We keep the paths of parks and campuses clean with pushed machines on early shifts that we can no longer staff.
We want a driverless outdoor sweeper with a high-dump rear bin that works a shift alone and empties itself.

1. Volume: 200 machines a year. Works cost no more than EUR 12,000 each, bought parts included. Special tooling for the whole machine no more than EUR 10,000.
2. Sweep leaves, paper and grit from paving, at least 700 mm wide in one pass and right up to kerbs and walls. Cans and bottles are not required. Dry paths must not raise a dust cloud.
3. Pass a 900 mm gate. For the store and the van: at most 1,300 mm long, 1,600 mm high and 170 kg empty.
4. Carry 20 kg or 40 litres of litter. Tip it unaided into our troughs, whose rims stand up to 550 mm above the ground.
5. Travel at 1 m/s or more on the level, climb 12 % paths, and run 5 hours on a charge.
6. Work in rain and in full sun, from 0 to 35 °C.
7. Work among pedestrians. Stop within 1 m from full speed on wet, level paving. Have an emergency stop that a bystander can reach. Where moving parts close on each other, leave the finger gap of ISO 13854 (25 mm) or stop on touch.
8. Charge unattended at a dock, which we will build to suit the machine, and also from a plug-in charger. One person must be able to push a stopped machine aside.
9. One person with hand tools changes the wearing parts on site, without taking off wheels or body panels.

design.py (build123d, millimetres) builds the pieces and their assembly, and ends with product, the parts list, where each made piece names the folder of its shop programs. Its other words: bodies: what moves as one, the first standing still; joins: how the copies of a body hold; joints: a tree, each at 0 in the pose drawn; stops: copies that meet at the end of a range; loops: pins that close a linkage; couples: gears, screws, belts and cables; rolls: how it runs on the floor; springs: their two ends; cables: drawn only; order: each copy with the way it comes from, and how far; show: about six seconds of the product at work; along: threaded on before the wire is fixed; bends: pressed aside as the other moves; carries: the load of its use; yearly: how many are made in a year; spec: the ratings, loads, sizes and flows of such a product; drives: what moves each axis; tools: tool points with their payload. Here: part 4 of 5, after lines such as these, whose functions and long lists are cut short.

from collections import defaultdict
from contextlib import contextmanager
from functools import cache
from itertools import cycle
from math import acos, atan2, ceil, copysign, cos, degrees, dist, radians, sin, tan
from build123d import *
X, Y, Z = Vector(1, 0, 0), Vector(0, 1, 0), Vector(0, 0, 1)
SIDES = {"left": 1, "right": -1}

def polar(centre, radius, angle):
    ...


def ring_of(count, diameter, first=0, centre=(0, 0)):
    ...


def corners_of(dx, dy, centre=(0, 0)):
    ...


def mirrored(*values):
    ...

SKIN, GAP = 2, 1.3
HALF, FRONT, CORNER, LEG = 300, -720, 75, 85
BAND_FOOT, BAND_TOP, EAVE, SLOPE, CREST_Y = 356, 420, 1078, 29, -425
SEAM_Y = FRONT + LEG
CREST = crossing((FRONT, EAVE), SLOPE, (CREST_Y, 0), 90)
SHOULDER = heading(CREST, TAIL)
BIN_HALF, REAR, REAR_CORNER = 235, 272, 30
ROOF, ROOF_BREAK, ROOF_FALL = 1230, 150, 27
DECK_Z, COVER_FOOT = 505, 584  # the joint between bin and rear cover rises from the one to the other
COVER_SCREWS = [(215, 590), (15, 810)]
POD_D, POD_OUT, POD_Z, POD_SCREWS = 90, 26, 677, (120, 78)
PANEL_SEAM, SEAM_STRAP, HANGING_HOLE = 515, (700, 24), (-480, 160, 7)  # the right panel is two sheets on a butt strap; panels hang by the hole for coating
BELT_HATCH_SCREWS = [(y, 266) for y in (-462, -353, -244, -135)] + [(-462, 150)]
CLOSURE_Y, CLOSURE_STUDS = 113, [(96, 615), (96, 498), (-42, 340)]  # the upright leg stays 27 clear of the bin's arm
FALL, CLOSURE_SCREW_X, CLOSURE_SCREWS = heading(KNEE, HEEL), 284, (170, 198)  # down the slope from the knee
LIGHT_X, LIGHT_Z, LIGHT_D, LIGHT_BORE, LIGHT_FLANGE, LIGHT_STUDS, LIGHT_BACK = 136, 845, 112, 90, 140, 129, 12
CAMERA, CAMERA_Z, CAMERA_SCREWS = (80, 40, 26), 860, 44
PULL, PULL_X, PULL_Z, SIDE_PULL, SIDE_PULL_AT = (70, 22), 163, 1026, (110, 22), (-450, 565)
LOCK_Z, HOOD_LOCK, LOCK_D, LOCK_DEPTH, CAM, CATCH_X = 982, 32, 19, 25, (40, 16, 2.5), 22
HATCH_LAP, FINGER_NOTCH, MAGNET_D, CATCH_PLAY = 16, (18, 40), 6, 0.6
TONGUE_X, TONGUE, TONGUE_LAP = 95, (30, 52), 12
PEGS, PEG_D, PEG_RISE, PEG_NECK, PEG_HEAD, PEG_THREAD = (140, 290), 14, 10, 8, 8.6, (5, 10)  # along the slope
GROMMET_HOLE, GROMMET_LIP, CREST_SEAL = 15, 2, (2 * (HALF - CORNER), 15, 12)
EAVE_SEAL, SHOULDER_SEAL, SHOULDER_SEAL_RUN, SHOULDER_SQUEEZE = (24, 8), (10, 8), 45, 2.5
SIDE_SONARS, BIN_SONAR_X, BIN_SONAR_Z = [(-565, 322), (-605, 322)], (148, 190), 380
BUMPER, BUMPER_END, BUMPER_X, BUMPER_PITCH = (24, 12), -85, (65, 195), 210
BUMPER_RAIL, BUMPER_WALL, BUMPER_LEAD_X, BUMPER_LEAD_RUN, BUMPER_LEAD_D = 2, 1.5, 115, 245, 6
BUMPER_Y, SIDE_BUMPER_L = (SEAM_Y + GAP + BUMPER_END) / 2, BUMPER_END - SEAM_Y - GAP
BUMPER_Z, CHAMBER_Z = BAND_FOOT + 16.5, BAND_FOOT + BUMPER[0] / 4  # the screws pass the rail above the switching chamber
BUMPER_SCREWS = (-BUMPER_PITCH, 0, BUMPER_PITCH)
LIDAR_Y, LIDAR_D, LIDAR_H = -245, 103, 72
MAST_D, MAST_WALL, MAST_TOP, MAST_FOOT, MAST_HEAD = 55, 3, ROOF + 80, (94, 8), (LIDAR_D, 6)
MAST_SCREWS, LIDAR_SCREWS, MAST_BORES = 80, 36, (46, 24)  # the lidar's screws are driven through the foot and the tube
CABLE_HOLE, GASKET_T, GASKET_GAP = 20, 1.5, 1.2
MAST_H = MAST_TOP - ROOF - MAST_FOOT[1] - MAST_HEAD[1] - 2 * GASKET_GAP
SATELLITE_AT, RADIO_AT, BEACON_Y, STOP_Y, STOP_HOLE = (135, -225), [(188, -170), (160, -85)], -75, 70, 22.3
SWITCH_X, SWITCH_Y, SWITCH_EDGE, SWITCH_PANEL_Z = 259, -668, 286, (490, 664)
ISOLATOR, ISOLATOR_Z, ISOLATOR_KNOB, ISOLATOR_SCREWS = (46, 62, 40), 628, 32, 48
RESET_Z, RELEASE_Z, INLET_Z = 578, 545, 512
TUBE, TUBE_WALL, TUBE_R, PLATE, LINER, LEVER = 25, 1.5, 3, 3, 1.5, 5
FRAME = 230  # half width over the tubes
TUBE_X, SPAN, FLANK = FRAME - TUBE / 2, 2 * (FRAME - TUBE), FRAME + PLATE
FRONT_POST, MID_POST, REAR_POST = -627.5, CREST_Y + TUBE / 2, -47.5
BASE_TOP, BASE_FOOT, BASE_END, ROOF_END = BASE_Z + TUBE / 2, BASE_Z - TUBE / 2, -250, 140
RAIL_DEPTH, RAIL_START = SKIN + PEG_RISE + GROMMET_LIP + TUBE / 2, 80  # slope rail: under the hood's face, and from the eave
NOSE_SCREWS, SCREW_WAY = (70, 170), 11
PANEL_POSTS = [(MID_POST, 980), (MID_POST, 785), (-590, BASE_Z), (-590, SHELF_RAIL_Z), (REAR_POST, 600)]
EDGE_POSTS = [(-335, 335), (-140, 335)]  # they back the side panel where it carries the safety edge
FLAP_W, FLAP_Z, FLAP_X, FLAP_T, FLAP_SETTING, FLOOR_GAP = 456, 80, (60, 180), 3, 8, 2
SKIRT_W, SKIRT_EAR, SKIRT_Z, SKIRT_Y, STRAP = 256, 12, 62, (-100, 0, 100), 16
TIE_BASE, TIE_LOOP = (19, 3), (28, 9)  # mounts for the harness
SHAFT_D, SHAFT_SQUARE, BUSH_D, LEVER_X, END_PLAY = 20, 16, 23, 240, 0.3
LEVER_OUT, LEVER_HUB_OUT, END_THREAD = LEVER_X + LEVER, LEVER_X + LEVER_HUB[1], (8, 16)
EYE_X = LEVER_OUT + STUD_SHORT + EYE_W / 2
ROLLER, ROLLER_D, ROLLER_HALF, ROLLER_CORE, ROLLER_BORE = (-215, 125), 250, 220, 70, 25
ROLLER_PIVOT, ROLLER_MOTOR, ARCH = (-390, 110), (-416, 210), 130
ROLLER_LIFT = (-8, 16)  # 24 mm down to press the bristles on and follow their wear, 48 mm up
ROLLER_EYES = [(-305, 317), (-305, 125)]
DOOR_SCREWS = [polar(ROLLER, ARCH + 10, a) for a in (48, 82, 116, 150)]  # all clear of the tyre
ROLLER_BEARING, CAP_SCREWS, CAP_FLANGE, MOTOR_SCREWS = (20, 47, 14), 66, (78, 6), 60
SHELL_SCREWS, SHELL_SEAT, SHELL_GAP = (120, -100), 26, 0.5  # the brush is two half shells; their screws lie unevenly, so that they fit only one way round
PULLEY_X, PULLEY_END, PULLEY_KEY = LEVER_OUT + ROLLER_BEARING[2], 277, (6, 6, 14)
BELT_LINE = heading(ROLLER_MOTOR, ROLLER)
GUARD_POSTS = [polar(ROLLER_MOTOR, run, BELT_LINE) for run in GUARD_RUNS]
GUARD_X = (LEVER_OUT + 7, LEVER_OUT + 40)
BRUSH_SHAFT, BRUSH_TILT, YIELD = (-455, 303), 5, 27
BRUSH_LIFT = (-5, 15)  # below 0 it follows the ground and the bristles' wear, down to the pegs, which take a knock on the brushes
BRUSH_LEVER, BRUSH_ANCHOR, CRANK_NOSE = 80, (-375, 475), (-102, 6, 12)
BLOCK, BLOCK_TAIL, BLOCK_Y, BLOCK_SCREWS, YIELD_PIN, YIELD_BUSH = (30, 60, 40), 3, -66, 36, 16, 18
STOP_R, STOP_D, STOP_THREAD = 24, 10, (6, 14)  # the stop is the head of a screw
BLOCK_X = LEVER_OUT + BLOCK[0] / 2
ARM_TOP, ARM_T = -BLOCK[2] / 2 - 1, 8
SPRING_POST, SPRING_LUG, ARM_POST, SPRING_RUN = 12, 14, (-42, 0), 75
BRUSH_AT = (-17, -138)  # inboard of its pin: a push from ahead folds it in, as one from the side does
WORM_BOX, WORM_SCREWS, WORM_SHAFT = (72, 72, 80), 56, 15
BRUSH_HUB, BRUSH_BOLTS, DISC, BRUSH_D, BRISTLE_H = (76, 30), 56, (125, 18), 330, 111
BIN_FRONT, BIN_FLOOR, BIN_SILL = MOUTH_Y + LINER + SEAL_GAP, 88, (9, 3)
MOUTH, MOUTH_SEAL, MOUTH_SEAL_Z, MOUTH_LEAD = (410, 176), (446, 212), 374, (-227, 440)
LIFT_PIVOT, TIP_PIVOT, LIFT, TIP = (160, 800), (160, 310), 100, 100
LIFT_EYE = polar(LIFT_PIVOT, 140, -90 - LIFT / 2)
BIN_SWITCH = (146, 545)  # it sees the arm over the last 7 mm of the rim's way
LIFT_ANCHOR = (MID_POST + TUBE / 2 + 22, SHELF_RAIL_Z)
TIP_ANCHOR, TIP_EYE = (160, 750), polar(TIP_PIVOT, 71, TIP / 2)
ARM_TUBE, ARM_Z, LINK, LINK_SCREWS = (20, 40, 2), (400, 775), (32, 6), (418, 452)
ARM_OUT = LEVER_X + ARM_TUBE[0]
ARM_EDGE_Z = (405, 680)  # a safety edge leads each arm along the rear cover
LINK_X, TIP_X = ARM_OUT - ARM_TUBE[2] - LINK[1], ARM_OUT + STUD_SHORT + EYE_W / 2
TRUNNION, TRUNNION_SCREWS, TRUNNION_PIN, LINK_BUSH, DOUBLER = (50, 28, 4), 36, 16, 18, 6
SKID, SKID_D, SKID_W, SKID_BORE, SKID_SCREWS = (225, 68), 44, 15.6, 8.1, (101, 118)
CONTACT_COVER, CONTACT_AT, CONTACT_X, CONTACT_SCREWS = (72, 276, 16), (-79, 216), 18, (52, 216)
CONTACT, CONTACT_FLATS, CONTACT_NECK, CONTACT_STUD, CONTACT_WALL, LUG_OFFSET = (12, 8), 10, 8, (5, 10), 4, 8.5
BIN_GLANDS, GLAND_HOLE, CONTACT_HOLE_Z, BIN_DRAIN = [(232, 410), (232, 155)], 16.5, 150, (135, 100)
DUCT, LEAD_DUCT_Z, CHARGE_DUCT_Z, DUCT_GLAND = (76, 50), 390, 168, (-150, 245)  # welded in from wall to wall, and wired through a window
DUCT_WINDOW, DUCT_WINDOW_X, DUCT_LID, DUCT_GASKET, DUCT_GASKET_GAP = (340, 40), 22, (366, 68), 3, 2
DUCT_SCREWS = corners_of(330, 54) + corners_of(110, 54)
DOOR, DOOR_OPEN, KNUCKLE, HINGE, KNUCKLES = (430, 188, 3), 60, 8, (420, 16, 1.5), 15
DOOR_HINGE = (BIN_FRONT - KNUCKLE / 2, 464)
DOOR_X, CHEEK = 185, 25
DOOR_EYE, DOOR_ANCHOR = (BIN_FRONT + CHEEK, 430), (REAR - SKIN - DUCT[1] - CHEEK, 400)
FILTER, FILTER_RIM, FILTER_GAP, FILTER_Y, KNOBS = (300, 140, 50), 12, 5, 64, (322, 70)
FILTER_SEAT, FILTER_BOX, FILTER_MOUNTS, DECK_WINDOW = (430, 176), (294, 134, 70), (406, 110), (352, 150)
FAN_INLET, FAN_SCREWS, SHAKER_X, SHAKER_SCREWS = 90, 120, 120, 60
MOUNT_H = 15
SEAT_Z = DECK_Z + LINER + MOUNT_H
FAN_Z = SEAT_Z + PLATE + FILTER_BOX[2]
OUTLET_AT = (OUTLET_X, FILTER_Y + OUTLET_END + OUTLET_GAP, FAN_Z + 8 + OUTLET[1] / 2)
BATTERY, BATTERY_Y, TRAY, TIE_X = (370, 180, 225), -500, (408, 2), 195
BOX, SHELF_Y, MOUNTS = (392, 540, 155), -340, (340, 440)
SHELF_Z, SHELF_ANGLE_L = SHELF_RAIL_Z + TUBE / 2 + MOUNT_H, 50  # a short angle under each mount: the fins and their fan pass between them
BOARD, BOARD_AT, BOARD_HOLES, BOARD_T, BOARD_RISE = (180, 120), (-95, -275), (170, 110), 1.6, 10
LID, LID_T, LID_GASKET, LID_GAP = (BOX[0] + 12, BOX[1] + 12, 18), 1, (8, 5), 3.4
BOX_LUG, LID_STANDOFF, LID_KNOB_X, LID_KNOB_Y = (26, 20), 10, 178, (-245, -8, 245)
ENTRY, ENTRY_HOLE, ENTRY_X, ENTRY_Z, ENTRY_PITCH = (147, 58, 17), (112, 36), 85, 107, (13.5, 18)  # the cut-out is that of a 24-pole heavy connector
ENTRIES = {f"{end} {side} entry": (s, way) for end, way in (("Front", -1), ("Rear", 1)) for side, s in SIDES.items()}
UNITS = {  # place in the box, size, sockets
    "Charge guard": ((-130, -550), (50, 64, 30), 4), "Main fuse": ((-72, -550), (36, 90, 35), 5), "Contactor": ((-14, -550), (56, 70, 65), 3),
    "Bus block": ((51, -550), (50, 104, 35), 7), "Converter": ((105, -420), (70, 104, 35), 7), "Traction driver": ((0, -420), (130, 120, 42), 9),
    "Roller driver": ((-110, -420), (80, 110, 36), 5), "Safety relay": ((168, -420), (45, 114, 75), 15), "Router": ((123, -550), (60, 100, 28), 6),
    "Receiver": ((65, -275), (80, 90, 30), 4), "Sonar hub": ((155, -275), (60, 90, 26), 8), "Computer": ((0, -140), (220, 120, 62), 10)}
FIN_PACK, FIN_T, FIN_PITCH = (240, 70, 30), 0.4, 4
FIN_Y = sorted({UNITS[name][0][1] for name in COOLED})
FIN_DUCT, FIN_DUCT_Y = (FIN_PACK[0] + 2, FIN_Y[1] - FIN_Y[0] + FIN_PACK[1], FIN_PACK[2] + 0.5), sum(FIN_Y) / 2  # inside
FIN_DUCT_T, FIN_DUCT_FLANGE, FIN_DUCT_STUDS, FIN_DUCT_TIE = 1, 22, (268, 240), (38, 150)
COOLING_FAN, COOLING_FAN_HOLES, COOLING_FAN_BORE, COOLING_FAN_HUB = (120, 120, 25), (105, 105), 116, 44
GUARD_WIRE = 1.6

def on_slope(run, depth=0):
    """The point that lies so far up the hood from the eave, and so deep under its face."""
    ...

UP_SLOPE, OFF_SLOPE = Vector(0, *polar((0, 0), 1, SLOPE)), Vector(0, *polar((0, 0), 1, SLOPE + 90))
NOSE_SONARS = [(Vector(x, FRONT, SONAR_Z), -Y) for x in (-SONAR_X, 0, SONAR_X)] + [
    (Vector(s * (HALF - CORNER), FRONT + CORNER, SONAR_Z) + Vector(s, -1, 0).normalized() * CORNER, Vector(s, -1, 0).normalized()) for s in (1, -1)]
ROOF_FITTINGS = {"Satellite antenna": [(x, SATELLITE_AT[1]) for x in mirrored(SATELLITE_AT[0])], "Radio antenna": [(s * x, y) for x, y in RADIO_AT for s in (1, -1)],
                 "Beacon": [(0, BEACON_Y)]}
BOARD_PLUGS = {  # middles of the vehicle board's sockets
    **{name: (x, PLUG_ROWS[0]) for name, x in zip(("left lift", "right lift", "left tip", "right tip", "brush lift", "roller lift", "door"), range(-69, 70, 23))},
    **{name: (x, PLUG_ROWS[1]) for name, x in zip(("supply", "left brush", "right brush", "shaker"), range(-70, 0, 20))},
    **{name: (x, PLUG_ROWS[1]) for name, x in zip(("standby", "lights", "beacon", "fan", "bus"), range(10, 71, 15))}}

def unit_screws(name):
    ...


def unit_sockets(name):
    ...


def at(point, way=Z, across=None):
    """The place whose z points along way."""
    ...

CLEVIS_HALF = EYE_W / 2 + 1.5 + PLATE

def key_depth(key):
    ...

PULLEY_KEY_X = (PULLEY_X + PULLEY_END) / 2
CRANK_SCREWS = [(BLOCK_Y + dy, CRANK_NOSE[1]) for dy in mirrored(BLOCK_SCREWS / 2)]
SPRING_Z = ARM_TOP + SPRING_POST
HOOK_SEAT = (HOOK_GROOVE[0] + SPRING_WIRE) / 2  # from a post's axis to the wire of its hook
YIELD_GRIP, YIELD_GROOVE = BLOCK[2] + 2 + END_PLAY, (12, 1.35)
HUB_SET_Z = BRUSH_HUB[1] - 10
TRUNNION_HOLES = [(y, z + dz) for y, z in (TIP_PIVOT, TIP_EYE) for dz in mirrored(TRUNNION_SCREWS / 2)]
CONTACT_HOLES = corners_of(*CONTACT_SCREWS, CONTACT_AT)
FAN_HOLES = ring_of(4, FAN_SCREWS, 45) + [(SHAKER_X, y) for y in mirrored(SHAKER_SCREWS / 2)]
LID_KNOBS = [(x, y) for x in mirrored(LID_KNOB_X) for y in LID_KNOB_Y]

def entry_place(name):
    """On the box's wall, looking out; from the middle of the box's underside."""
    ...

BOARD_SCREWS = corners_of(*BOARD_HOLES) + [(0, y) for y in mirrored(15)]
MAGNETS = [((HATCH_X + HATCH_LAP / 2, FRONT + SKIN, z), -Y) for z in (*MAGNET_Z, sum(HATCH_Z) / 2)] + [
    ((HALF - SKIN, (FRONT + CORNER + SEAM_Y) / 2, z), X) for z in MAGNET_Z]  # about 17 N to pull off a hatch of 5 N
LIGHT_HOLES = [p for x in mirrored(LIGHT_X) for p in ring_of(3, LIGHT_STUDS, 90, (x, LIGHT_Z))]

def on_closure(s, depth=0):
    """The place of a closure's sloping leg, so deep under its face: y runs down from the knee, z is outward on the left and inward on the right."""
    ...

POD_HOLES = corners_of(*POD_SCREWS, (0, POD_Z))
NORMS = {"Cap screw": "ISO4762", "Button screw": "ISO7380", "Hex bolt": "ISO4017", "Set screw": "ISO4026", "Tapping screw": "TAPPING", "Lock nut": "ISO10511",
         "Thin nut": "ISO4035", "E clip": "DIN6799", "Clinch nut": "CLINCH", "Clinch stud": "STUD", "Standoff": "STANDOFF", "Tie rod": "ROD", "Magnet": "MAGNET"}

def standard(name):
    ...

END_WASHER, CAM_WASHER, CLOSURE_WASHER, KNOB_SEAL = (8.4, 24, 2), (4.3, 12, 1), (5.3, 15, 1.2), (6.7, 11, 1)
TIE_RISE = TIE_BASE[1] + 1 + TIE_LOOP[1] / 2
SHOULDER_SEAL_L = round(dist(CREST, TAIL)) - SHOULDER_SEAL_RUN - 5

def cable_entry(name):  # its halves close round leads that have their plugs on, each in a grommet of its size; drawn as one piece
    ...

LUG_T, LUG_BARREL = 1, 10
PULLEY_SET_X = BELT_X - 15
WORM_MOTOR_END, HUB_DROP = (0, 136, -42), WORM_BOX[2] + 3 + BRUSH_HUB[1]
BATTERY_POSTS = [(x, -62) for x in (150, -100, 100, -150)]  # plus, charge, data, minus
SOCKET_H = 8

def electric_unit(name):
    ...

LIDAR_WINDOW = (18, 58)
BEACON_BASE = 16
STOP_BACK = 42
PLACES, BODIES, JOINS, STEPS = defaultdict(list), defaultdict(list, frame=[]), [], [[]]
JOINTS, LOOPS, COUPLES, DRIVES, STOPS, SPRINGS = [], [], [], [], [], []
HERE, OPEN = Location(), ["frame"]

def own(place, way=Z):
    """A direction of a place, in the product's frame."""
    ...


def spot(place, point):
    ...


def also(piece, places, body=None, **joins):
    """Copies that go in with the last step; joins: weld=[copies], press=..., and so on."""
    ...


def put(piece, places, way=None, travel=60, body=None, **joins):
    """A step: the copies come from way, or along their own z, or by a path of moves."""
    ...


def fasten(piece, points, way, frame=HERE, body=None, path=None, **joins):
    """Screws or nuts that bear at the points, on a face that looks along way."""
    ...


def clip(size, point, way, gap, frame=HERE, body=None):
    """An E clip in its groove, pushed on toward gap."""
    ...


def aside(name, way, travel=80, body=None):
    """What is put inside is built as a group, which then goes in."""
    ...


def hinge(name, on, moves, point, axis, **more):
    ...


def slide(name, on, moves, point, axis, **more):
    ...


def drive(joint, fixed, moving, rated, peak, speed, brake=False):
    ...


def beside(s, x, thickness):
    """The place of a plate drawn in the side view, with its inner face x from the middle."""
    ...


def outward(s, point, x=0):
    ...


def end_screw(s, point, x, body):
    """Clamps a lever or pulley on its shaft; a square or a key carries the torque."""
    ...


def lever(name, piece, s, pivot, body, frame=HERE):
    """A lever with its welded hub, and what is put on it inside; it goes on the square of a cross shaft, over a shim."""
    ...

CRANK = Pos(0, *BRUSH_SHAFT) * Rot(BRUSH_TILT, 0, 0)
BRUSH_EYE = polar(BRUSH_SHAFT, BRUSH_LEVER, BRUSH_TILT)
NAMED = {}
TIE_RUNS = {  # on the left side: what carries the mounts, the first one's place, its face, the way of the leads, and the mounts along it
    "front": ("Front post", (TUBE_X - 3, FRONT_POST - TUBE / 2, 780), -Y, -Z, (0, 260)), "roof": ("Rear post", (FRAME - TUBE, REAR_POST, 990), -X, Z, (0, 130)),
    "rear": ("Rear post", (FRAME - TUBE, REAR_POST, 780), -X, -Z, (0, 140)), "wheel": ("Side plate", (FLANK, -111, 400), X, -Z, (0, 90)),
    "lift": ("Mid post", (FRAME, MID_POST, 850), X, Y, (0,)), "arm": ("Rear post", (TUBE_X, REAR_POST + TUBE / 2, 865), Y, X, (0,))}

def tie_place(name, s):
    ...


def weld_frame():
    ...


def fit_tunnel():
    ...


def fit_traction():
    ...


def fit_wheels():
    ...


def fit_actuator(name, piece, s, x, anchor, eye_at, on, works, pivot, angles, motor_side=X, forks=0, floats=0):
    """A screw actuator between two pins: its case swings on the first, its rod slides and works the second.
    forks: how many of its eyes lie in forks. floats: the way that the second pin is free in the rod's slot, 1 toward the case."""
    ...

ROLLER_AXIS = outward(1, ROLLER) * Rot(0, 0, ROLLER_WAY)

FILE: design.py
def fit_roller():
    arms, axis, motor_axis = "roller arms", ROLLER_AXIS, outward(1, ROLLER_MOTOR) * Rot(0, 0, BELT_LINE)
    put("Cross shaft", outward(1, ROLLER_PIVOT), travel=520, body=arms)

    def door(s):
        with aside(f"roller door {len(PLACES['Roller door']) + 1}", X * s):
            put("Roller door", beside(s, FLANK, SKIN))
            face = at((s * FLANK, ROLLER[0], SKIRT_Z), X * -s, Y * -s)
            put("Skirt", face)
            put("Skirt strap", face * Pos(0, 0, FLAP_T))
            fasten("Button screw M4x12", [(y, 0, -SKIN) for y in SKIRT_Y], -Z, face)
            fasten("Lock nut M4", [(y, 0, FLAP_T + SKIN) for y in SKIRT_Y], Z, face)
        fasten("Button screw M5x8", [(s * (FLANK + SKIN), *p) for p in DOOR_SCREWS], X * s)

    def bearing(s):
        seat = at((s * LEVER_OUT, *ROLLER), X * s, Y * s)
        with aside(f"roller bearing {len(PLACES['Bearing cap']) + 1}", X * s):
            cap = put("Bearing cap", seat)
            put("Roller bearing outer", seat, X * -s, 30, press=cap)
            also("Roller bearing inner", seat, "roller")
        fasten("Cap screw M5x12", [(*p, CAP_FLANGE[1]) for p in ring_of(3, CAP_SCREWS, 90)], Z, seat)

    door(1)
    with lever("drive arm", "Drive arm", 1, ROLLER_PIVOT, arms):
        bearing(1)
    motor = put("Roller motor", motor_axis, [X * -50, Y * -60, Z * -300], body=arms)
    rotor = also("Roller motor shaft", motor_axis, "roller rotor")
    fasten("Cap screw M5x16", [(*p, LEVER_OUT) for p in ring_of(4, MOTOR_SCREWS, 45)], Z, motor_axis, arms)
    shaft = put("Roller shaft", axis, -X, 600, "roller")
    door(-1)
    with lever("idler arm", "Idler arm", -1, ROLLER_PIVOT, arms) as arm:
        put("Short stud", outward(-1, ROLLER_EYES[1], LEVER_OUT), weld=arm)
        bearing(-1)
    end_screw(-1, ROLLER, PULLEY_X, "roller")
    put("Pulley key", axis * at((0, ROLLER_BEARING[0] / 2 - key_depth(PULLEY_KEY), PULLEY_KEY_X), Y, Z), [own(axis, Y) * 5, X * 30], body="roller", press=shaft)
    large = put("Roller pulley", axis, body="roller")
    end_screw(1, ROLLER, PULLEY_END, "roller")
    small = put("Motor pulley", motor_axis, body="roller rotor")
    fasten("Set screw M4x6", [(11, 0, PULLEY_SET_X)], X, motor_axis, "roller rotor")
    belt = put("Belt", HERE, body=arms)
    STEPS[-1][-1] = {"put": [belt], "in_place": "wound"}  # it is slipped over the pulleys with the motor slid in, and then tensioned
    put("Guard spacer", [outward(1, p, LEVER_OUT) for p in GUARD_POSTS], body=arms)
    put("Belt guard", outward(1, (0, 0)), body=arms)
    fasten("Button screw M5x8", [(GUARD_X[1] + LINER, *p) for p in GUARD_POSTS], X, body=arms)
    hinge("roller lift", "frame", arms, (0, *ROLLER_PIVOT), X, range=list(ROLLER_LIFT), after={"roller lift float": 0})
    hinge("roller", arms, "roller", (0, *ROLLER), -X)
    hinge("roller rotor", arms, "roller rotor", (LEVER_X, *ROLLER_MOTOR), -X)
    COUPLES.append({"follows": "roller rotor", "drive": "roller", "between": [small, large], "belt": belt})
    drive("roller", motor, rotor, 3.6, 6.9, 4500)  # 300 W at 3000 rpm, 4:1 at 95 %
    case, plunger = fit_actuator("roller lift", "Small actuator", -1, EYE_X, *ROLLER_EYES, "frame", arms, ROLLER_PIVOT, ROLLER_LIFT, floats=1)
    drive("roller lift", case, plunger, 38, 45, 6, True)  # 500 N on 76 mm at the least


def fit_roller_brush():
    """With the bin raised, the brush is changed through the ramp's window: one half, a half turn, then the other."""
    way_out = lambda *moves: [own(ROLLER_AXIS, move) for move in moves] + [Y * 300]
    for turn in (180, 0):
        half = ROLLER_AXIS * Rot(0, 0, turn)
        put("Roller core", half, way_out((0, 14, 0), (45, 26, 0), (320, 0, 0)), body="roller")
        also("Roller bristles", half, "roller")
        if turn:
            STEPS[-1][-1]["turn"] = {"at": half.position, "axis": X, "angle": turn}
        fasten("Cap screw M6x25", [(0, SHELL_SEAT, x) for x in SHELL_SCREWS], Y, half, "roller", None if turn else way_out((0, 128, 0), (365, 0, 0)))


def fit_brushes():
    cranks = "brush cranks"
    put("Cross shaft", CRANK * at((0, 0, 0), X), travel=520, body=cranks)
    hinge("brush lift", "frame", cranks, (0, *BRUSH_SHAFT), -X, range=list(BRUSH_LIFT), after={"brush lift float": 0})
    for k, (side, s) in enumerate(SIDES.items()):
        arm_body, brush, pivot = f"{side} brush arm", f"{side} brush", CRANK * Pos(s * BLOCK_X, BLOCK_Y, 0)
        gearbox, up = pivot * Pos(s * BRUSH_AT[0], BRUSH_AT[1], ARM_TOP - ARM_T), own(CRANK)
        hub, NAMED[brush] = gearbox * Pos(0, 0, -HUB_DROP), gearbox
        hooks, turned_over = [(s * ARM_POST[0], ARM_POST[1] - run) for run in (SPRING_RUN, 0)], Rot(0, 90 - 90 * s, 0)
        with lever(f"{side} crank", "Brush crank", s, (0, 0), cranks, CRANK) as crank:
            if s < 0:
                put("Short stud", CRANK * outward(s, (BRUSH_LEVER, 0), LEVER_OUT), weld=crank)
            lug = pivot * Pos(*hooks[0], SPRING_Z + SPRING_POST)
            put("Spring lug", lug * Pos(0, 0, LEVER / 2) * turned_over, X * -s, weld=crank)
            put("Spring post", lug * at((0, 0, 0), -Z), travel=20)
            fasten("Lock nut M5", [(0, 0, LEVER)], Z, lug)
            with aside(f"{side} yield block", X * s):
                holder = put("Yield block", pivot)
                for way in (1, -1):
                    put("Yield bush", pivot * at((0, 0, way * BLOCK[2] / 2), Z * way), travel=25, press=holder)
                stop, = fasten("Cap screw M6x12", [(0, STOP_R, -BLOCK[2] / 2)], -Z, pivot)
            fasten("Button screw M8x20", [(s * LEVER_X, *p) for p in CRANK_SCREWS], X * -s, CRANK)
        STOPS.append({"joint": "brush lift", "at": BRUSH_LIFT[0], "between": [crank, f"Stop peg-{k + 1}"]})
        with aside(f"{side} brush unit", -up, 70, arm_body):
            arm = put("Brush arm", pivot * Pos(0, 0, ARM_TOP - ARM_T / 2) * turned_over)
            put("Yield pin", pivot * Pos(0, 0, ARM_TOP), travel=20, weld=arm)
            put("Spring post", pivot * Pos(*hooks[1], ARM_TOP), travel=20)
            fasten("Lock nut M5", [(*hooks[1], ARM_TOP - ARM_T)], -Z, pivot)
            motor = put("Brush gearmotor", gearbox, -up)
            spindle = also("Brush spindle", gearbox, brush)
            fasten("Button screw M5x16", [(*p, ARM_T) for p in corners_of(WORM_SCREWS, WORM_SCREWS)], Z, gearbox)
            put("Brush hub", hub, -up, body=brush)
            fasten("Set screw M6x10", [(WORM_SHAFT / 2 + 9, 0, HUB_SET_Z)], X, hub, brush)
            put("End washer", hub * at((0, 0, 0), -Z), travel=20, body=brush)
            fasten("Locking screw", [(0, 0, -END_WASHER[2])], -Z, hub, brush)
            put("Brush disc", hub, -up, body=brush)
            also("Brush bristles", hub * Pos(0, 0, -DISC[1]), brush)
            fasten("Cap screw M6x30", [(*p, -DISC[1]) for p in ring_of(3, BRUSH_BOLTS, 60)], -Z, hub, brush)
        clip(12, (0, 0, ARM_TOP + YIELD_GRIP), Z, Y, pivot, arm_body)
        ends = [spot(pivot, (x, y + seat, SPRING_Z)) for (x, y), seat in zip(hooks, mirrored(-HOOK_SEAT))]
        spring = put("Yield spring", at(ends[0], ends[1] - ends[0]), X * -s, 30, cranks)
        SPRINGS.append({"copy": spring, "from": [cranks, ends[0]], "to": [arm_body, ends[1]]})
        hinge(f"{side} yield", cranks, arm_body, pivot.position, up * -s, range=[0, YIELD])
        STOPS.extend({"joint": f"{side} yield", "at": angle, "between": [arm, stop]} for angle in (0, YIELD))
        hinge(brush, arm_body, brush, gearbox.position, up * -s)
        drive(brush, motor, spindle, 4, 8, 600)  # 60 W at 3000 rpm, worm 30:1 at 70 %
    case, plunger = fit_actuator("brush lift", "Small actuator", -1, EYE_X, BRUSH_ANCHOR, BRUSH_EYE, "frame", cranks, BRUSH_SHAFT, [-a for a in BRUSH_LIFT], -X,
                                 floats=-1)
    drive("brush lift", case, plunger, 39, 46, 7, True)  # 500 N on 79 mm at the least


def fit_air():
    """Filter, box and fan float on rubber, so that the shaker moves them. With the bin raised, the filter comes out downward."""
    deck, seat, top = (Pos(0, FILTER_Y, z) for z in (DECK_Z, SEAT_Z, FAN_Z))
    put("Seat seal", deck * Pos(0, 0, LINER), travel=20, glue="Filter deck-1")
    put("Rubber mount", [deck * Pos(*p, LINER) for p in corners_of(*FILTER_MOUNTS)], [Z * 90, Y * 350])
    fasten("Button screw M5x8", [(*p, 0) for p in corners_of(*FILTER_MOUNTS)], -Z, deck)
    with aside("filter box", [Z * 74, Y * 350]):
        plate = put("Filter seat", seat)
        put("Filter box", seat * Pos(0, 0, PLATE), weld=plate)
        put("Standoff M6x8", [seat * at((*p, PLATE), -Z) for p in corners_of(*KNOBS)], Z, 20, press=plate)
        fan = put("Fan", top)
        impeller = also("Impeller", top, "impeller")
        put("Shaker", top * Pos(SHAKER_X, 0, 0))
        fasten("Button screw M5x8", [(*p, -LINER) for p in FAN_HOLES], -Z, top)
    fasten("Button screw M5x8", [(*p, PLATE) for p in corners_of(*FILTER_MOUNTS)], Z, seat, path=[Z * 80, Y * 350])
    panel = put("Filter", seat * Pos(0, 0, -FILTER_GAP), -Z, 80)
    also("Filter gasket", seat * Pos(0, 0, -FILTER_GAP), glue=panel)
    put("Filter clamp", seat * Pos(0, 0, -FILTER_GAP - PLATE), -Z)
    fasten("Star knob", [(*p, -FILTER_GAP - PLATE) for p in corners_of(*KNOBS)], -Z, seat)
    hinge("fan", "frame", "impeller", (0, FILTER_Y, FAN_Z + 60), Z)
    drive("fan", fan, impeller, 0.6, 1, 18000)  # 200 W at 3000 rpm


BATTERY_Z = BASE_TOP + TRAY[1]
BOX_PLACE, BOARD_PLACE = Pos(0, SHELF_Y, SHELF_Z), Pos(*BOARD_AT, SHELF_Z + BOARD_RISE)


FIN_DUCT_PLACE = Pos(0, FIN_DUCT_Y, SHELF_Z)
COOLING_FAN_Z = SHELF_Z - FIN_DUCT[2] - FIN_DUCT_T


def fit_fin_duct():
    """With a side panel off, four nuts let the duct and its fan down, and the fins can be blown clean."""
    seat, studs = at((0, FIN_DUCT_Y, COOLING_FAN_Z), -Z), corners_of(*COOLING_FAN_HOLES)
    with aside("fin duct", -Z):
        duct_wall = put("Fin duct", FIN_DUCT_PLACE)
        put("Clinch stud M4x35", [seat * Pos(*p, -FIN_DUCT_T) for p in studs], Z, 45, press=duct_wall)
        put("Tie mount", at((FIN_DUCT_TIE[0], FIN_DUCT_Y + FIN_DUCT_TIE[1], COOLING_FAN_Z), -Z, Y), travel=20, glue=duct_wall)
        put("Cooling fan", seat)
        also("Cooling rotor", seat, "cooling rotor")
        put("Fan guard", seat * Pos(0, 0, COOLING_FAN[2]), travel=20)
        fasten("Lock nut M4", [(*p, COOLING_FAN[2] + GUARD_WIRE) for p in studs], Z, seat)
    fasten("Lock nut M4", [(*p, -FIN_DUCT_T) for p in corners_of(*FIN_DUCT_STUDS)], -Z, FIN_DUCT_PLACE)
    hinge("cooling fan", "frame", "cooling rotor", spot(seat, (0, 0, COOLING_FAN[2] / 2)), -Z)


def fit_electrics():
    mounts = corners_of(*MOUNTS, (0, SHELF_Y))
    put("Rubber mount", [Pos(*p, SHELF_Z - MOUNT_H) for p in mounts], travel=30)
    fasten("Button screw M5x8", [(*p, SHELF_Z - MOUNT_H - PLATE) for p in mounts], -Z, path=[Z * -150, Y * -600])
    put("Battery", Pos(0, BATTERY_Y, BATTERY_Z), [Z * 20, Y * -350])
    top = BATTERY_Z + BATTERY[2]
    put("Tie rod M6x245", [Pos(x, BATTERY_Y, BASE_TOP + 245) for x in mirrored(TIE_X)], travel=30)
    put("Battery clamp", Pos(0, BATTERY_Y, top), [Z * 30, Y * -250])
    fasten("Lock nut M6", [(x, BATTERY_Y, top + SKIN) for x in mirrored(TIE_X)], Z)
    with aside("electronics box", [Z * 5, Y * -650]):
        box, lid_z = put("Electronics box", BOX_PLACE), BOX[2] + LID_GAP
        for x, y in LID_KNOBS:
            seat = BOX_PLACE * at((x, y, lid_z - LID_STANDOFF), Z, X * copysign(1, x))
            with aside(f"box lug {len(PLACES['Box lug']) + 1}", Z, 30):
                lug = put("Box lug", seat, weld=box)
                put(f"Standoff M6x{LID_STANDOFF}", seat, -Z, 20, press=lug)
        put("Standoff M3x10", [Pos(BOARD_AT[0] + x, BOARD_AT[1] + y, SHELF_Z) for x, y in BOARD_SCREWS], -Z, 20, press=box)
        put("Clinch stud M4x10", [FIN_DUCT_PLACE * at((*p, LINER), -Z) for p in corners_of(*FIN_DUCT_STUDS)], Z, 160, press=box)
        put("Fin pack", [Pos(-FIN_PACK[0] / 2, y - FIN_PACK[1] / 2, SHELF_Z - FIN_PACK[2]) for y in FIN_Y], -Z,
            glue=box)  # heat-conducting epoxy on bare metal; a template on the studs places them
        put("Vehicle board", BOARD_PLACE, travel=160)
        fasten("Cap screw M3x8", [(*p, BOARD_T) for p in BOARD_SCREWS], Z, BOARD_PLACE)
        for name, (place, _, _) in UNITS.items():
            put(name, Pos(*place, SHELF_Z + LINER), travel=160)
        fasten("Button screw M4x10", [(*p, SHELF_Z) for name in UNITS for p in unit_screws(name)], -Z)
        for name in ENTRIES:
            put(name, BOX_PLACE * entry_place(name), travel=20, snap=box)
        fit_fin_duct()
    fasten("Button screw M5x8", [(*p, SHELF_Z + LINER) for p in mounts], Z)
    with aside("box lid", [Z * 30, Y * -650]):  # it comes off forward, behind the hood and the front panel
        lid = put("Box lid", BOX_PLACE * Pos(0, 0, lid_z + LID_T - LID[2]))
        put("Lid gasket", BOX_PLACE * Pos(0, 0, lid_z - LID_GASKET[1]), -Z, 30, glue=lid)
    fasten("Knob seal", [(*p, lid_z + LID_T) for p in LID_KNOBS], Z, BOX_PLACE)
    fasten("Star knob", [(*p, lid_z + LID_T + KNOB_SEAL[2]) for p in LID_KNOBS], Z, BOX_PLACE)
    put("Isolator", at((SWITCH_X, SWITCH_Y + SKIN, ISOLATOR_Z), -Y), Y, 30)
    fasten("Button screw M4x10", [(SWITCH_X, SWITCH_Y, ISOLATOR_Z + dz) for dz in mirrored(ISOLATOR_SCREWS / 2)], -Y)
    for piece, z in (("Push button", RESET_Z), ("Push button", RELEASE_Z), ("Charge socket", INLET_Z)):
        put(piece, at((SWITCH_X, SWITCH_Y, z), -Y))
        put("Stop ring", at((SWITCH_X, SWITCH_Y + SKIN, z), Y), travel=50)
    for s in SIDES.values():
        put("Bin switch", outward(s, BIN_SWITCH, FLANK), travel=30)
        fasten("Thin nut M12x1.5", [(s * FRAME, *BIN_SWITCH)], X * -s, path=[X * -25 * s, Z * 120, Y * 200])

def fit_rear_cover():
    with aside("rear cover", Z, 760):
        cover = put("Rear cover", HERE)
        put("Roof", HERE, weld=cover)
        for piece, places in ROOF_FITTINGS.items():
            put(piece, [Pos(*p, ROOF) for p in places], travel=30)
        also("Beacon dome", Pos(0, BEACON_Y, ROOF + BEACON_BASE))
        fasten("Thin nut M12x1.5", [(*p, ROOF - SKIN) for places in ROOF_FITTINGS.values() for p in places], -Z)
        put("Stop button", Pos(0, STOP_Y, ROOF))
        put("Stop ring", at((0, STOP_Y, ROOF - SKIN), -Z))
        with aside("camera pod", -Y):
            pod = put("Camera pod", at((0, REAR - SKIN, POD_Z), Y))
            put("Rear camera", at((0, REAR + POD_OUT, POD_Z), Y), travel=30, snap=pod)
        fasten("Tapping screw 4.2x13", [(x, REAR, z) for x, z in POD_HOLES], Y)
        with aside("exhaust duct", -Y):
            tray = put("Exhaust tray", HERE)
            duct_wall = put("Exhaust hood", HERE, Z, weld=tray, glue=cover)  # bonded by its lip, and sealed all round
            put("Fan collar", at(OUTLET_AT, -Y), travel=20, glue=duct_wall)
    for s in SIDES.values():
        fasten("Button screw M5x8", [(s * BIN_HALF, *p) for p in COVER_SCREWS], X * s)
    put("Mast gasket", Pos(0, LIDAR_Y, ROOF), travel=20)
    with aside("lidar mast", Z):
        foot, head = put("Mast foot", Pos(0, LIDAR_Y, ROOF + GASKET_GAP)), MAST_TOP - GASKET_GAP - MAST_HEAD[1]
        column = put("Mast tube", Pos(0, LIDAR_Y, head - MAST_H), weld=foot)
        put("Mast head", Pos(0, LIDAR_Y, head), weld=column)
        put("Mast gasket", Pos(0, LIDAR_Y, MAST_TOP - GASKET_GAP), travel=20)
        put("Lidar", Pos(0, LIDAR_Y, MAST_TOP))
        also("Lidar window", Pos(0, LIDAR_Y, MAST_TOP + LIDAR_WINDOW[0]))
        fasten("Cap screw M4x16", [(*p, head) for p in ring_of(4, LIDAR_SCREWS, 45, (0, LIDAR_Y))], -Z, path=[Z * -100])
    fasten("Cap screw M5x14", [(*p, ROOF - SKIN - PLATE) for p in ring_of(4, MAST_SCREWS, 45, (0, LIDAR_Y))], -Z, path=[Z * -60, Y * -650])


def fit_bin():
    arms = "bin arms"
    with aside("bin", [(0, 8, -7), (0, 14, -8), Y * 380], body="bin"):
        wall, ducts = put("Bin wall", HERE), {}
        put("Clinch nut M5", outward(1, BIN_DRAIN, SKIN - BIN_HALF), travel=15, press=wall)
        for piece, z in (("Lead duct", LEAD_DUCT_Z), ("Charge duct", CHARGE_DUCT_Z)):
            with aside(piece.lower(), -Y, 320):
                channel, front = put(piece, Pos(0, 0, z), weld=wall), at((DUCT_WINDOW_X, REAR - SKIN - DUCT[1], z), -Y)
                put("Clinch nut M4", [front * at((*p, -LINER), -Z) for p in DUCT_SCREWS], travel=15, press=channel)
            ducts[channel] = front
        lead_duct, _ = ducts
        cheeks = [x - DOOR_X for x in mirrored(CLEVIS_HALF - PLATE / 2)]
        put("Door cheek", [Pos(x, *DOOR_ANCHOR) * Rot(0, 0, 180) for x in cheeks], -Y, weld=lead_duct)
        floor = put("Bin floor", HERE, -Y, 320, weld=wall)
        put("Deflector", HERE, [Y * 30, Z * 170], weld=floor)
        rim = put("Bin rim", HERE, travel=100, weld=[wall, floor])
        put("Bin sill", at((0, REAR - 1 - BIN_SILL[1], BIN_FLOOR - BIN_SILL[0] / 2), Y), -Z, 20, weld=[wall, floor])
        with aside("bin door", -Y, body="bin door"):
            door = put("Mouth door", at((0, BIN_FRONT, DOOR_HINGE[1] - KNUCKLE / 2 - 0.5 - DOOR[1] / 2), -Y))
            put("Door cheek", [Pos(x, *DOOR_EYE) for x in cheeks], Y, weld=door)
            put("Hinge flap", Pos(0, *DOOR_HINGE), -Y, 20, weld=door)
            also("Hinge leaf", Pos(0, *DOOR_HINGE), "bin", weld=floor)
        for side, s in SIDES.items():
            put("Bin doubler", beside(s, BIN_HALF - SKIN - DOUBLER, DOUBLER), X * -s, 20)
            put("Pivot trunnion", outward(s, TIP_PIVOT, BIN_HALF), travel=20)
            put("Crank trunnion", outward(s, TIP_EYE, BIN_HALF), travel=20)
            fasten("Button screw M6x12", [(s * (BIN_HALF + TRUNNION[2]), *p) for p in TRUNNION_HOLES], X * s)
            put("Skid strap", Pos(0, *SKID) * beside(s, BIN_HALF, PLATE), X * s, 20)
            fasten("Button screw M5x12", [(s * (BIN_HALF + PLATE), SKID[0], z) for z in SKID_SCREWS], X * s)
            fasten("Lock nut M5", [(s * (BIN_HALF - SKIN), SKID[0], z) for z in SKID_SCREWS], X * -s, path=[X * -20 * s, Y * -60, Z * 500])
            put("Skid wheel", outward(s, SKID, BIN_HALF + PLATE + 0.2), travel=20, body=f"{side} skid")
            put("Shoulder screw", outward(s, SKID, BIN_HALF + PLATE), travel=40)
            fasten("Lock nut M6", [(s * BIN_HALF, *SKID)], X * -s)
            hinge(f"{side} skid", "bin", f"{side} skid", (s * (BIN_HALF + PLATE), *SKID), X)
        fasten("Button screw M5x8", [(-BIN_HALF, *BIN_DRAIN)], -X)  # the drain plug
        put("Snap gland", [outward(-1, p, BIN_HALF) for p in BIN_GLANDS], travel=20, snap=wall)
        put("Snap gland", Pos(*DUCT_GLAND, LEAD_DUCT_Z + DUCT[0] / 2), [Z * 25, Y * -40, Z * 250], snap=lead_duct)
        put("Sonar", [at((x, REAR, BIN_SONAR_Z), Y, Z) for x in mirrored(*BIN_SONAR_X)], travel=30, snap=wall)
        put("Cable bush", at((CONTACT_AT[0], REAR, CONTACT_HOLE_Z), Y), travel=20, snap=wall)
        with aside("charge contacts", Y):
            face = at((CONTACT_AT[0], REAR, CONTACT_AT[1]), Y, -X)
            put("Contact cover", face)
            seats = [Vector(x, -CONTACT_COVER[1] / 2, CONTACT_COVER[2] / 2 - 1) for x in mirrored(CONTACT_X)]
            put("Ring lug", [face * at(p + Y * CONTACT_WALL, Y, (-p.X, 0, 0)) for p in seats], -Y, 20)  # between neck and nut: no plastic is in the joint
            put("Lock nut M5", [face * at(p + Y * (CONTACT_WALL + LUG_T), Y) for p in seats], -Y, 20)
            put("Charge contact", [face * at(p, -Y) for p in seats], travel=20)
        fasten("Tapping screw 4.2x13", [(x, REAR - SKIN, z) for x, z in CONTACT_HOLES], -Y, path=[Y * -80, Z * 500])
        for channel, front in ducts.items():  # the leads are laid and plugged first
            with aside(f"lid of {channel[:-2].lower()}", [Y * -40, Z * 450]):
                lid = put("Duct lid", front * Pos(0, 0, DUCT_GASKET_GAP))
                put("Duct gasket", front * Pos(0, 0, DUCT_GASKET_GAP - DUCT_GASKET), Y, 20, glue=lid)
            fasten("Button screw M4x10", [(*p, DUCT_GASKET_GAP + SKIN) for p in DUCT_SCREWS], Z, front, path=[Y * -40, Z * 450])
        hinge("bin door", "bin", "bin door", (0, *DOOR_HINGE), -X, range=[0, DOOR_OPEN])
        case, plunger = fit_actuator("door", "Door actuator", -1, DOOR_X, DOOR_ANCHOR, DOOR_EYE, "bin", "bin door", DOOR_HINGE, (0, -DOOR_OPEN), -X, forks=2)
        drive("bin door", case, plunger, 14, 17, 12, True)  # 500 N on 29 mm at the least: 90 N at the door's edge
        put("Mouth seal", at((0, BIN_FRONT, MOUTH_SEAL_Z), -Y), travel=20, glue=floor)
        put("Rim seal", HERE, OFF_SLOPE, 30, glue=[rim, floor])
    put("Cross shaft", outward(1, LIFT_PIVOT), travel=520, body=arms)
    hinge("bin lift", "frame", arms, (0, *LIFT_PIVOT), X, range=[0, LIFT])
    hinge("bin tip", arms, "bin", (0, *TIP_PIVOT), -X, range=[0, TIP], after={"bin lift": LIFT})
    for k, (side, s) in enumerate(SIDES.items()):
        with lever(f"{side} bin arm", "Arm head", s, LIFT_PIVOT, arms) as head:
            bar = put("Arm tube", at((s * (LEVER_X + ARM_TUBE[0] / 2), LIFT_PIVOT[0], ARM_Z[0]), Z, X * s), X * s, weld=head)
            put("Short stud", outward(s, LIFT_EYE, LEVER_OUT), weld=head)
            put("Arm stud", outward(s, TIP_ANCHOR, ARM_OUT), weld=bar)  # welded in both walls
            put("Arm edge", Pos(s * (LEVER_X + ARM_TUBE[0] / 2), LIFT_PIVOT[0] - ARM_TUBE[1] / 2, ARM_EDGE_Z[0]), -Y, 20, glue=bar)
            link = put("Arm link", Pos(0, *TIP_PIVOT) * beside(s, LINK_X, LINK[1]), -Z, 90)
            fasten("Button screw M6x8", [(s * ARM_OUT, LIFT_PIVOT[0], z) for z in LINK_SCREWS], X * s)
            put("Link bush", at((s * LINK_X, *TIP_PIVOT), X * -s), travel=20, press=link)
        STOPS.append({"joint": "bin lift", "at": 0, "between": [head, f"Stop peg-{k + 3}"]})
        clip(12, (s * (LINK_X + LINK[1] + END_PLAY), *TIP_PIVOT), X * s, Z, body="bin")
        case, plunger = fit_actuator(f"{side} tip", "Tip actuator", s, TIP_X, TIP_ANCHOR, TIP_EYE, arms, "bin", TIP_PIVOT, (0, -TIP))
        if s > 0:
            drive("bin tip", case, plunger, 80, 94, 10, True)
        case, plunger = fit_actuator(f"{side} lift", "Lift actuator", s, EYE_X, LIFT_ANCHOR, LIFT_EYE, "frame", arms, LIFT_PIVOT, (0, LIFT), forks=1)
        if s > 0:
            drive("bin lift", case, plunger, 350, 410, 6, True)


def fit_lock(name, place, cover, swing):
    """A cam lock: its plug turns a quarter, and takes the cam out of the catch."""
    turning = f"{name} cam"
    barrel = put("Lock barrel", place, travel=35)
    plug = also("Lock plug", place, turning)
    put("Lock ring", place * at((0, 0, -SKIN), -Z), travel=35)
    put("Lock cam", place * Pos(0, 0, -LOCK_DEPTH - CAM[2]), own(place, -Z), 15, turning)
    put("Cam washer", place * at((0, 0, -LOCK_DEPTH - CAM[2]), -Z), travel=15, body=turning)
    fasten("Button screw M4x10", [(0, 0, -LOCK_DEPTH - CAM[2] - CAM_WASHER[2])], -Z, place, turning)
    hinge(name, cover, turning, place.position, own(place) * swing, range=[0, 90], holds_by=[barrel, plug])


def fit_covers():
    with aside("nose", -Y, 150):
        band = put("Nose band", HERE)
        ledge = put("Nose ledge", Pos(0, 0, BASE_FOOT - PLATE), Y, 120, weld=band)
        put("Weld nut", [at((x, FRONT_POST, BASE_FOOT - PLATE), -Z) for x in mirrored(*NOSE_SCREWS)], weld=ledge)
        put("Band tab", [at((x, FRONT + 2 * SKIN, BAND_TOP + TONGUE_LAP), -Y, -X) for x in mirrored(TONGUE_X + TONGUE[0] + 0.5)], Y, 20, weld=band)  # spot welds
        for point, way in NOSE_SONARS:
            put("Sonar", at(point, way, Z), travel=30, snap=band)
        rail = put("Front rail", HERE, -Y, 120)
        fasten("Button screw M4x12", [(x, FRONT - BUMPER_RAIL, BUMPER_Z) for x in mirrored(*BUMPER_X)], -Y)
        fasten("Lock nut M4", [(x, FRONT + SKIN, BUMPER_Z) for x in mirrored(*BUMPER_X)], Y)
        put("Front edge", HERE, -Y, 120, snap=rail)
    fasten("Cap screw M6x12", [(x, FRONT_POST, BASE_FOOT + TUBE_WALL) for x in mirrored(*NOSE_SCREWS)], Z, path=[Z * 80, Y * -200])
    for side, s in SIDES.items():
        with aside(f"{side} side", X * s, 120):
            panel = lower = put(f"{side.title()} panel", HERE)
            if s < 0:  # spot welds
                strap = put("Seam strap", outward(1, (SEAM_Y + 10 + SEAM_STRAP[0] / 2, PANEL_SEAM), SKIN - HALF), travel=20, weld=panel)
                lower = put("Right lower panel", HERE, -X, 20, weld=strap)
            for y, z in CLOSURE_STUDS:
                put("Clinch stud M4x10", at((s * HALF, y, z), X * -s), X * s, 20, press=panel if z > PANEL_SEAM else lower)
            put(f"{side.title()} closure", HERE, X * -s, 30)
            fasten("Lock nut M4", [(s * (HALF - 2 * SKIN), *p) for p in CLOSURE_STUDS], X * -s)
            edge = Pos(s * HALF, BUMPER_Y, 0) * Rot(0, 0, 90 - 90 * s)
            rail = put("Side rail", edge, X * s, 20)
            fasten("Button screw M4x12", [(BUMPER_RAIL, y, BUMPER_Z) for y in BUMPER_SCREWS], X, edge)
            fasten("Lock nut M4", [(-SKIN, y, BUMPER_Z) for y in BUMPER_SCREWS], -X, edge)
            put("Side edge", edge, X * s, 20, snap=rail)
            under, off = polar(polar(CREST, SHOULDER_SEAL_RUN + SHOULDER_SEAL_L / 2, SHOULDER), SKIN, SHOULDER - 90), Vector(0, *polar((0, 0), 1, SHOULDER + 90))
            put("Shoulder seal", at((s * (BIN_HALF - SHOULDER_SQUEEZE + SHOULDER_SEAL[0] / 2), *under), off), -off, 20, glue=panel)  # it presses on the rear cover's side
            put("Sonar", [at((s * HALF, *p), X * s, Z) for p in SIDE_SONARS], travel=30, snap=lower)
            if s > 0:
                put("Side pull", at((HALF, *SIDE_PULL_AT), X, Z), travel=30, snap=panel)
                put("Clinch nut M5", [at((HALF - SKIN, *p), -X) for p in BELT_HATCH_SCREWS], travel=15, press=panel)
                put("Belt hatch", beside(s, HALF, SKIN), X)
                fasten("Button screw M5x8", [(HALF + SKIN, *p) for p in BELT_HATCH_SCREWS], X)
        fasten("Button screw M5x12", [(s * HALF, *p) for p in PANEL_POSTS + EDGE_POSTS], X * s)
        fasten("Closure washer", [(CLOSURE_SCREW_X, run, 0) for run in CLOSURE_SCREWS], Z * s, on_closure(s))
        fasten("Button screw M5x8", [(CLOSURE_SCREW_X, run, s * CLOSURE_WASHER[2]) for run in CLOSURE_SCREWS], Z * s, on_closure(s))
    with aside("front cover", [Z * (TONGUE_LAP + 3), Y * -150], body="front cover"):
        panel, face = put("Front panel", HERE), lambda x, z, depth=0: at((x, FRONT + depth, z), -Y)
        put("Panel tongue", [face(x, BAND_TOP - TONGUE_LAP, 2 * SKIN) for x in mirrored(TONGUE_X)], Y, 20, weld=panel)  # spot welds
        frame = put("Hatch frame", HERE, Y - X, 40, weld=panel)
        put("Clinch stud M3x20", [at((x, FRONT, z), Y) for x, z in LIGHT_HOLES], -Y, 30, press=panel)
        for x in mirrored(LIGHT_X):
            ring = put("Light ring", face(x, LIGHT_Z, SKIN), Y, 30)
            put("Light centre", face(x, LIGHT_Z, SKIN), travel=20, glue=ring)
            put("Light board", face(x, LIGHT_Z, SKIN + LIGHT_BACK + BOARD_T), Y, 30)
        fasten("Lock nut M3", [(x, FRONT + SKIN + LIGHT_BACK + BOARD_T, z) for x, z in LIGHT_HOLES], Y)
        magnets = [put(f"Magnet {MAGNET_D}x5", at(point, -way), way, 10, glue=frame) for point, way in MAGNETS]
        put("Hatch", HERE, X - Y, 40, magnet=magnets)
        put("Depth camera", face(0, CAMERA_Z))
        also("Camera glass", face(0, CAMERA_Z))
        fasten("Cap screw M3x8", [(x, FRONT + SKIN, CAMERA_Z) for x in mirrored(CAMERA_SCREWS / 2)], Y)
        put("Front pull", [face(x, PULL_Z) for x in mirrored(PULL_X)], travel=30, snap=panel)
        put("Eave seal", HERE, Y, 100, glue=panel)
        fit_lock("front lock", face(0, LOCK_Z), "front cover", -1)
    with aside("hood", OFF_SLOPE, 120, "hood"):
        hood, pegs = put("Hood", HERE), [(x, run) for x in mirrored(TUBE_X) for run in PEGS]
        put("Clinch stud M5x10", [at((x, *on_slope(run)), -OFF_SLOPE) for x, run in pegs], OFF_SLOPE, 20, press=hood)
        put("Hood peg", [at((x, *on_slope(run, SKIN)), OFF_SLOPE) for x, run in pegs], -OFF_SLOPE, 20)
        put("Crest seal", at((0, *on_slope(dist((FRONT, EAVE), CREST) - 3 - CREST_SEAL[1] / 2, SKIN)), OFF_SLOPE), -OFF_SLOPE, 20, glue=hood)  # it presses on the roof's edge
        fit_lock("hood lock", at((0, *on_slope(HOOD_LOCK)), OFF_SLOPE), "hood", 1)
    slide("hood", "frame", "hood", (TUBE_X, *on_slope(PEGS[0], RAIL_DEPTH)), OFF_SLOPE, range=[0, 150], comes_out=True,
          holds_by="hand", after={"hood lock": 90})  # shut, it is held by its lock and by the pegs' heads under their grommets
    slide("front cover", "frame", "front cover", (TONGUE_X, FRONT + SKIN, BAND_TOP), Z, range=[0, TONGUE_LAP + 3], comes_out=True, holds_by="hand",
          after={"hood lock": 90, "hood": 150, "front lock": 90})
    put("Keys", face(0, LOCK_Z), travel=25, body="keys")
    slide("keys", "front lock cam", "keys", (0, FRONT, LOCK_Z), -Y, range=[0, 30], loose=True)


for stage in (weld_frame, fit_tunnel, fit_traction, fit_roller, fit_wheels, fit_brushes, fit_air, fit_electrics, fit_roller_brush, fit_bin, fit_rear_cover,
              fit_covers):
    stage()


@cache
def shape(piece):
    if piece in UNITS:
        return electric_unit(piece)
    if piece in ENTRIES:
        return cable_entry(piece)
    return standard(piece) if piece.rsplit(" ", 1)[0] in NORMS else globals()["make_" + piece.lower().replace(" ", "_")]()


# Rails
#   24 V battery rail: LiFePO4 25.6 V 100 Ah with its own cut-out, through the isolator behind the hatch and an 80 A fuse; 16 mm2.
#   Charge rail: 35 A from the bin's two contacts, 4 mm2, or 10 A from the socket behind the hatch, through the charge guard: its fuses,
#     and diodes that keep the contacts dead.
#   24 V drive rail: behind the contactor, at the fused bus block; 45 A sweeping uphill, 80 A peak.
#   24 V standby rail: 5 A fuse on the battery rail; the vehicle board's logic, ring lights, beacon and brake release. It stays on after a stop.
#   12 V rail: converter behind a 15 A fuse on the battery rail, 10 A; computer 3.8 A, lidar 0.8 A, cameras 0.4 A, router, receiver, sonars and relay 1.5 A,
#     cooling fan 0.4 A. The fan runs whenever the computer does; if it stalls, or the computer's base passes 65 C, the sweeping ends.
#   5 V and 3.3 V on the vehicle board: its step-down converter and regulator, 0.2 A.
# Stops: the safety relay is a programmable one; it reads the wheels' speed and torque from the traction driver, and slope and load from the vehicle board
#   The stop button opens the contactor: all motors lose power and the wheel brakes close, until the reset button is pressed.
#   A safety edge stops the drives; while it is pressed, only backing off at 0.1 m/s is let through.
#   A hand on the rim seal, the mouth seal or an arm's edge stops the bin and opens it again; the two bin switches mute the seals over the last 7 mm.
#   Ahead, the contactor opens above 0.5 m/s with an echo within 1.2 m or on a slope over 3 degrees, and above 0.1 m/s with an echo within 0.7 m.
#     On wet paving and with 0.15 s of delay it stops from 1.27 m/s in 0.69 m, 3 degrees downhill in 0.92 m; from 0.5 m/s, 8 degrees downhill, in 0.6 m.
#   In reverse, or with the bin off its switches, it opens above 0.1 m/s, or when the thrust is 130 N over what the slope takes, as against a leg.
#     A rear echo within 0.3 m stops the drives; it is muted only at the dock, at 0.05 m/s. With the bin up the robot backs 0.6 m at most,
#     along a lane that the bin's sonars found clear before it rose.
#   The bin is weighed by the lifts' current over the first 2 degrees, each ten minutes and before each dump; at 20 kg the sweeping ends.
#     It rises further only with 25 kg or less and on a slope under 3 degrees, as the board's tilt sensor reads it; raised with 25 kg the robot tips at 7.
#   The vehicle board reads each actuator's current, and stops a pair whose rods differ by 2 mm.
#   While the brake release is held, the wheel brakes are open with the drives dead, and the robot can be pushed.
# Load                          driver or input                     cable, and its plug on the vehicle board
#   2 traction motors, 25 A peak  traction driver                     3 x 2.5 mm2, with 2 x 0.5 mm2 to the brake
#   2 wheel encoders              traction driver                     12 x 0.14 mm2, screened, with the Hall sensors
#   roller motor, 28 A peak       roller driver                       3 x 2.5 mm2; Hall sensors 5 x 0.25 mm2
#   fan, 9 A                      its own, on the bus block           2 x 1.5 mm2; speed and tacho 3 x 0.25 mm2, JST XH
#   cooling fan, 0.4 A            computer's fan output, 12 V 1 A     4 x 0.25 mm2, with speed and tacho
#   2 brush motors, 6.5 A peak    vehicle board, MOSFETs, 7 A fuses   2 x 1 mm2, JST VH
#   6 actuators, 3 A at most      vehicle board, DRV8244 bridges      2 x 0.75 mm2, with 3 x 0.25 mm2 to the potentiometer, Micro-Fit
#   door actuator, 1 A            vehicle board, DRV8244 bridge       5 x 0.14 mm2, Micro-Fit
#   shaker, 3 A at its start      vehicle board, MOSFET, 2 A slow     2 x 0.5 mm2, Micro-Fit
#   ring lights, beacon           vehicle board, MOSFETs, 1 A fuses   2 x 0.25 mm2, JST XH
#   vehicle board                 bus block; standby fuse             2 x 4 mm2, XT60; 2 x 0.5 mm2, Micro-Fit
#   stop button, 3 safety edges   safety relay                        4 x 0.25 mm2
#   2 bin seals, in a chain       safety relay                        2 x 0.25 mm2
#   2 arm edges                   safety relay                        2 x 0.25 mm2
#   2 bin switches, reset button  safety relay                        4 x 0.25 mm2
#   brake release                 traction driver's brake outputs     2 x 0.5 mm2
#   13 sonars                     sonar hub, and on to the relay      four LIN chains, 3 x 0.25 mm2
#   lidar, 2 cameras              computer                            Ethernet with 12 V, USB 3, USB 2
#   2 GNSS and 4 radio antennas   receiver, router                    RG174
#   drivers, relay, hub, battery  computer                            two CAN buses, with the vehicle board; 3 x 0.25 mm2, JST XH
# Leads are drawn singly and bare; they are bundled in sleeves, and those to covers, to the cooling fan and in the bin's ducts have an M8 plug in line
LANES = defaultdict(float)
CABLES, SOCKETS = [], {name: iter(unit_sockets(name)) for name in UNITS}
RED, SHEATH, SIGNAL = "#b81c18 plastic", "black rubber", "#8a8c90 plastic"
LOOM_Z, ENTRY_LEADS, OUTSIDE = cycle(range(840, 873, 8)), defaultdict(list), {"Front": 50, "Rear": 70}
FRONT_RISER, UNDER_SHELF, UNDER_ROOF = -650, 600, 1150


def cable(d, finish, *route):
    """A point of the route is a corner, bent to four diameters where there is room; a name is the body that carries the points after it."""
    body, corners = "frame", []
    for item in route:
        body = item if isinstance(item, str) else body
        corners += [] if isinstance(item, str) else [(body, Vector(item))]
    runs = [b - a for (_, a), (_, b) in zip(corners, corners[1:])]
    rooms = [run.length * (0.95 if k in (0, len(runs) - 1) else 0.48) for k, run in enumerate(runs)]
    ways = [run.normalized() for run in runs]
    through = [[*corners[0], ways[0]]]
    for k, (body, corner) in enumerate(corners[1:-1]):
        back = min(max(4 * d * tan(radians(ways[k].get_angle(ways[k + 1])) / 2), d), *rooms[k:k + 2])
        through += [[body, corner - ways[k] * back, ways[k]], [body, corner + ways[k + 1] * back, ways[k + 1]]]
    CABLES.append({"d": d, "finish": finish, "through": through + [[*corners[-1], ways[-1]]]})


def socket(name, offset=0):
    """The next free socket of a unit in the box, or a plug of the vehicle board."""
    if name in BOARD_PLUGS:
        return spot(BOARD_PLACE, (BOARD_PLUGS[name][0] + offset, BOARD_PLUGS[name][1], BOARD_T))
    place, size, _ = UNITS[name]
    return Vector(*place, SHELF_Z + LINER + size[2] + SOCKET_H) + Vector(next(SOCKETS[name]))


def through_entry(d, toward):
    """The next free grommet of the entry that lies toward a point: the points before and behind it."""
    end = "Front" if toward[1] < SHELF_Y else "Rear"
    name = f"{end} {'left' if toward[0] >= 0 else 'right'} entry"
    column, row = divmod(len(ENTRY_LEADS[name]), 2)
    slot = ((3.5 - column) * ENTRY_PITCH[0], (row - 0.5) * ENTRY_PITCH[1])
    ENTRY_LEADS[name].append((slot, d))
    return [spot(BOX_PLACE * entry_place(name), (*slot, out)) for out in (-45, OUTSIDE[end])]


def lead(d, finish, source, *route, offset=0):
    """From a socket up into the loom under the box's lid, and down to another, or out through an entry and on along a route, level where it gives no height."""
    start, z = socket(source, offset), next(LOOM_Z)
    if isinstance(route[0], str):
        end = socket(route[0])
        cable(d, finish, start, (start.X, start.Y, z), (end.X, end.Y, z), end)
    else:
        inside, outside = through_entry(d, tuple(route[0]))
        cable(d, finish, start, (start.X, start.Y, z), inside, outside, *[(*p, outside.Z) if isinstance(p, tuple) and len(p) == 2 else p for p in route])


def tied(name, s, d):
    """The next free lane through a run of tie mounts: the points before and behind them."""
    lane = LANES[name, s] + d / 2 - TIE_LOOP[0] / 2 + 0.5
    LANES[name, s] += d + 0.3
    return [spot(tie_place(name, s), (run, lane, TIE_RISE)) for run in (-30, TIE_RUNS[name][-1][-1] + 30)]


def riser(name, s, d):
    """From an entry into a run of tie mounts on a post, and to its end."""
    start, end = tied(name, s, d)
    return [(start.X, start.Y), end]


def round_the_post(x):
    """From a front entry to the outside of the frame."""
    return x, SHELF_Y - BOX[1] / 2 - OUTSIDE["Front"] - 5


def to_battery(post):
    x, y, top = post[0], BATTERY_Y + post[1], BATTERY_Z + BATTERY[2] + 12
    return (x, FRONT_RISER, top + 34), (x, y, top + 34), (x, y, top)


def to_switch(z, lane, back=SWITCH_Y + STOP_BACK):
    """Down behind the switch panel, and into the back of a switch."""
    y = FRONT_POST + 22
    return round_the_post(SWITCH_X + lane), (SWITCH_X + lane, y), (SWITCH_X + lane, y, z), (SWITCH_X + lane / 3, back + 8, z), (SWITCH_X + lane / 3, back, z)


def wire_supply():
    plus, charge, data, minus = BATTERY_POSTS
    lead(8, SHEATH, "Charge guard", *to_battery(charge))
    lead(8, SHEATH, "Bus block", *to_battery(minus))
    back, (_, over, post) = SWITCH_Y + SKIN + ISOLATOR[2], to_battery(plus)
    cable(8, RED, (SWITCH_X - 10, back, ISOLATOR_Z - 12), (SWITCH_X - 10, over[1], ISOLATOR_Z - 12), (SWITCH_X - 10, *over[1:]), over, post)
    lead(8, RED, "Main fuse", round_the_post(SWITCH_X + 10), (SWITCH_X + 10, FRONT_POST + 22), (SWITCH_X + 10, FRONT_POST + 22, ISOLATOR_Z + 12),
         (SWITCH_X + 10, back, ISOLATOR_Z + 12))
    for d, finish, source, z, lane in ((4, SIGNAL, "Safety relay", RESET_Z, 17), (4, RED, "Main fuse", RELEASE_Z, -21), (4, SHEATH, "Traction driver", RELEASE_Z, 21),
                                       (6, SHEATH, "Charge guard", INLET_Z, 0)):
        lead(d, finish, source, *to_switch(z, lane))
    for d, finish, source, loads in (
            (3, RED, "Main fuse", ["Converter", "standby"]), (8, RED, "Contactor", ["Bus block"]),
            (4, SIGNAL, "Safety relay", ["Contactor", "Computer", "Traction driver", "Sonar hub"]),
            (8, RED, "Main fuse", ["Contactor"]), (3, SHEATH, "Bus block", ["Converter"]), (10, SHEATH, "Bus block", ["Traction driver"]),
            (8, SHEATH, "Bus block", ["Roller driver", "supply"]),
            (5, SHEATH, "Converter", ["Computer", "Router", "Receiver", "Safety relay", "Sonar hub"]),
            (5, SIGNAL, "Computer", ["bus", "Sonar hub", "Router", "Receiver"]),
            (5, SIGNAL, "Roller driver", ["Sonar hub", "Traction driver"])):
        for load in loads:
            lead(d, finish, source, load)
    lead(5, SIGNAL, "Traction driver", *to_battery(data))
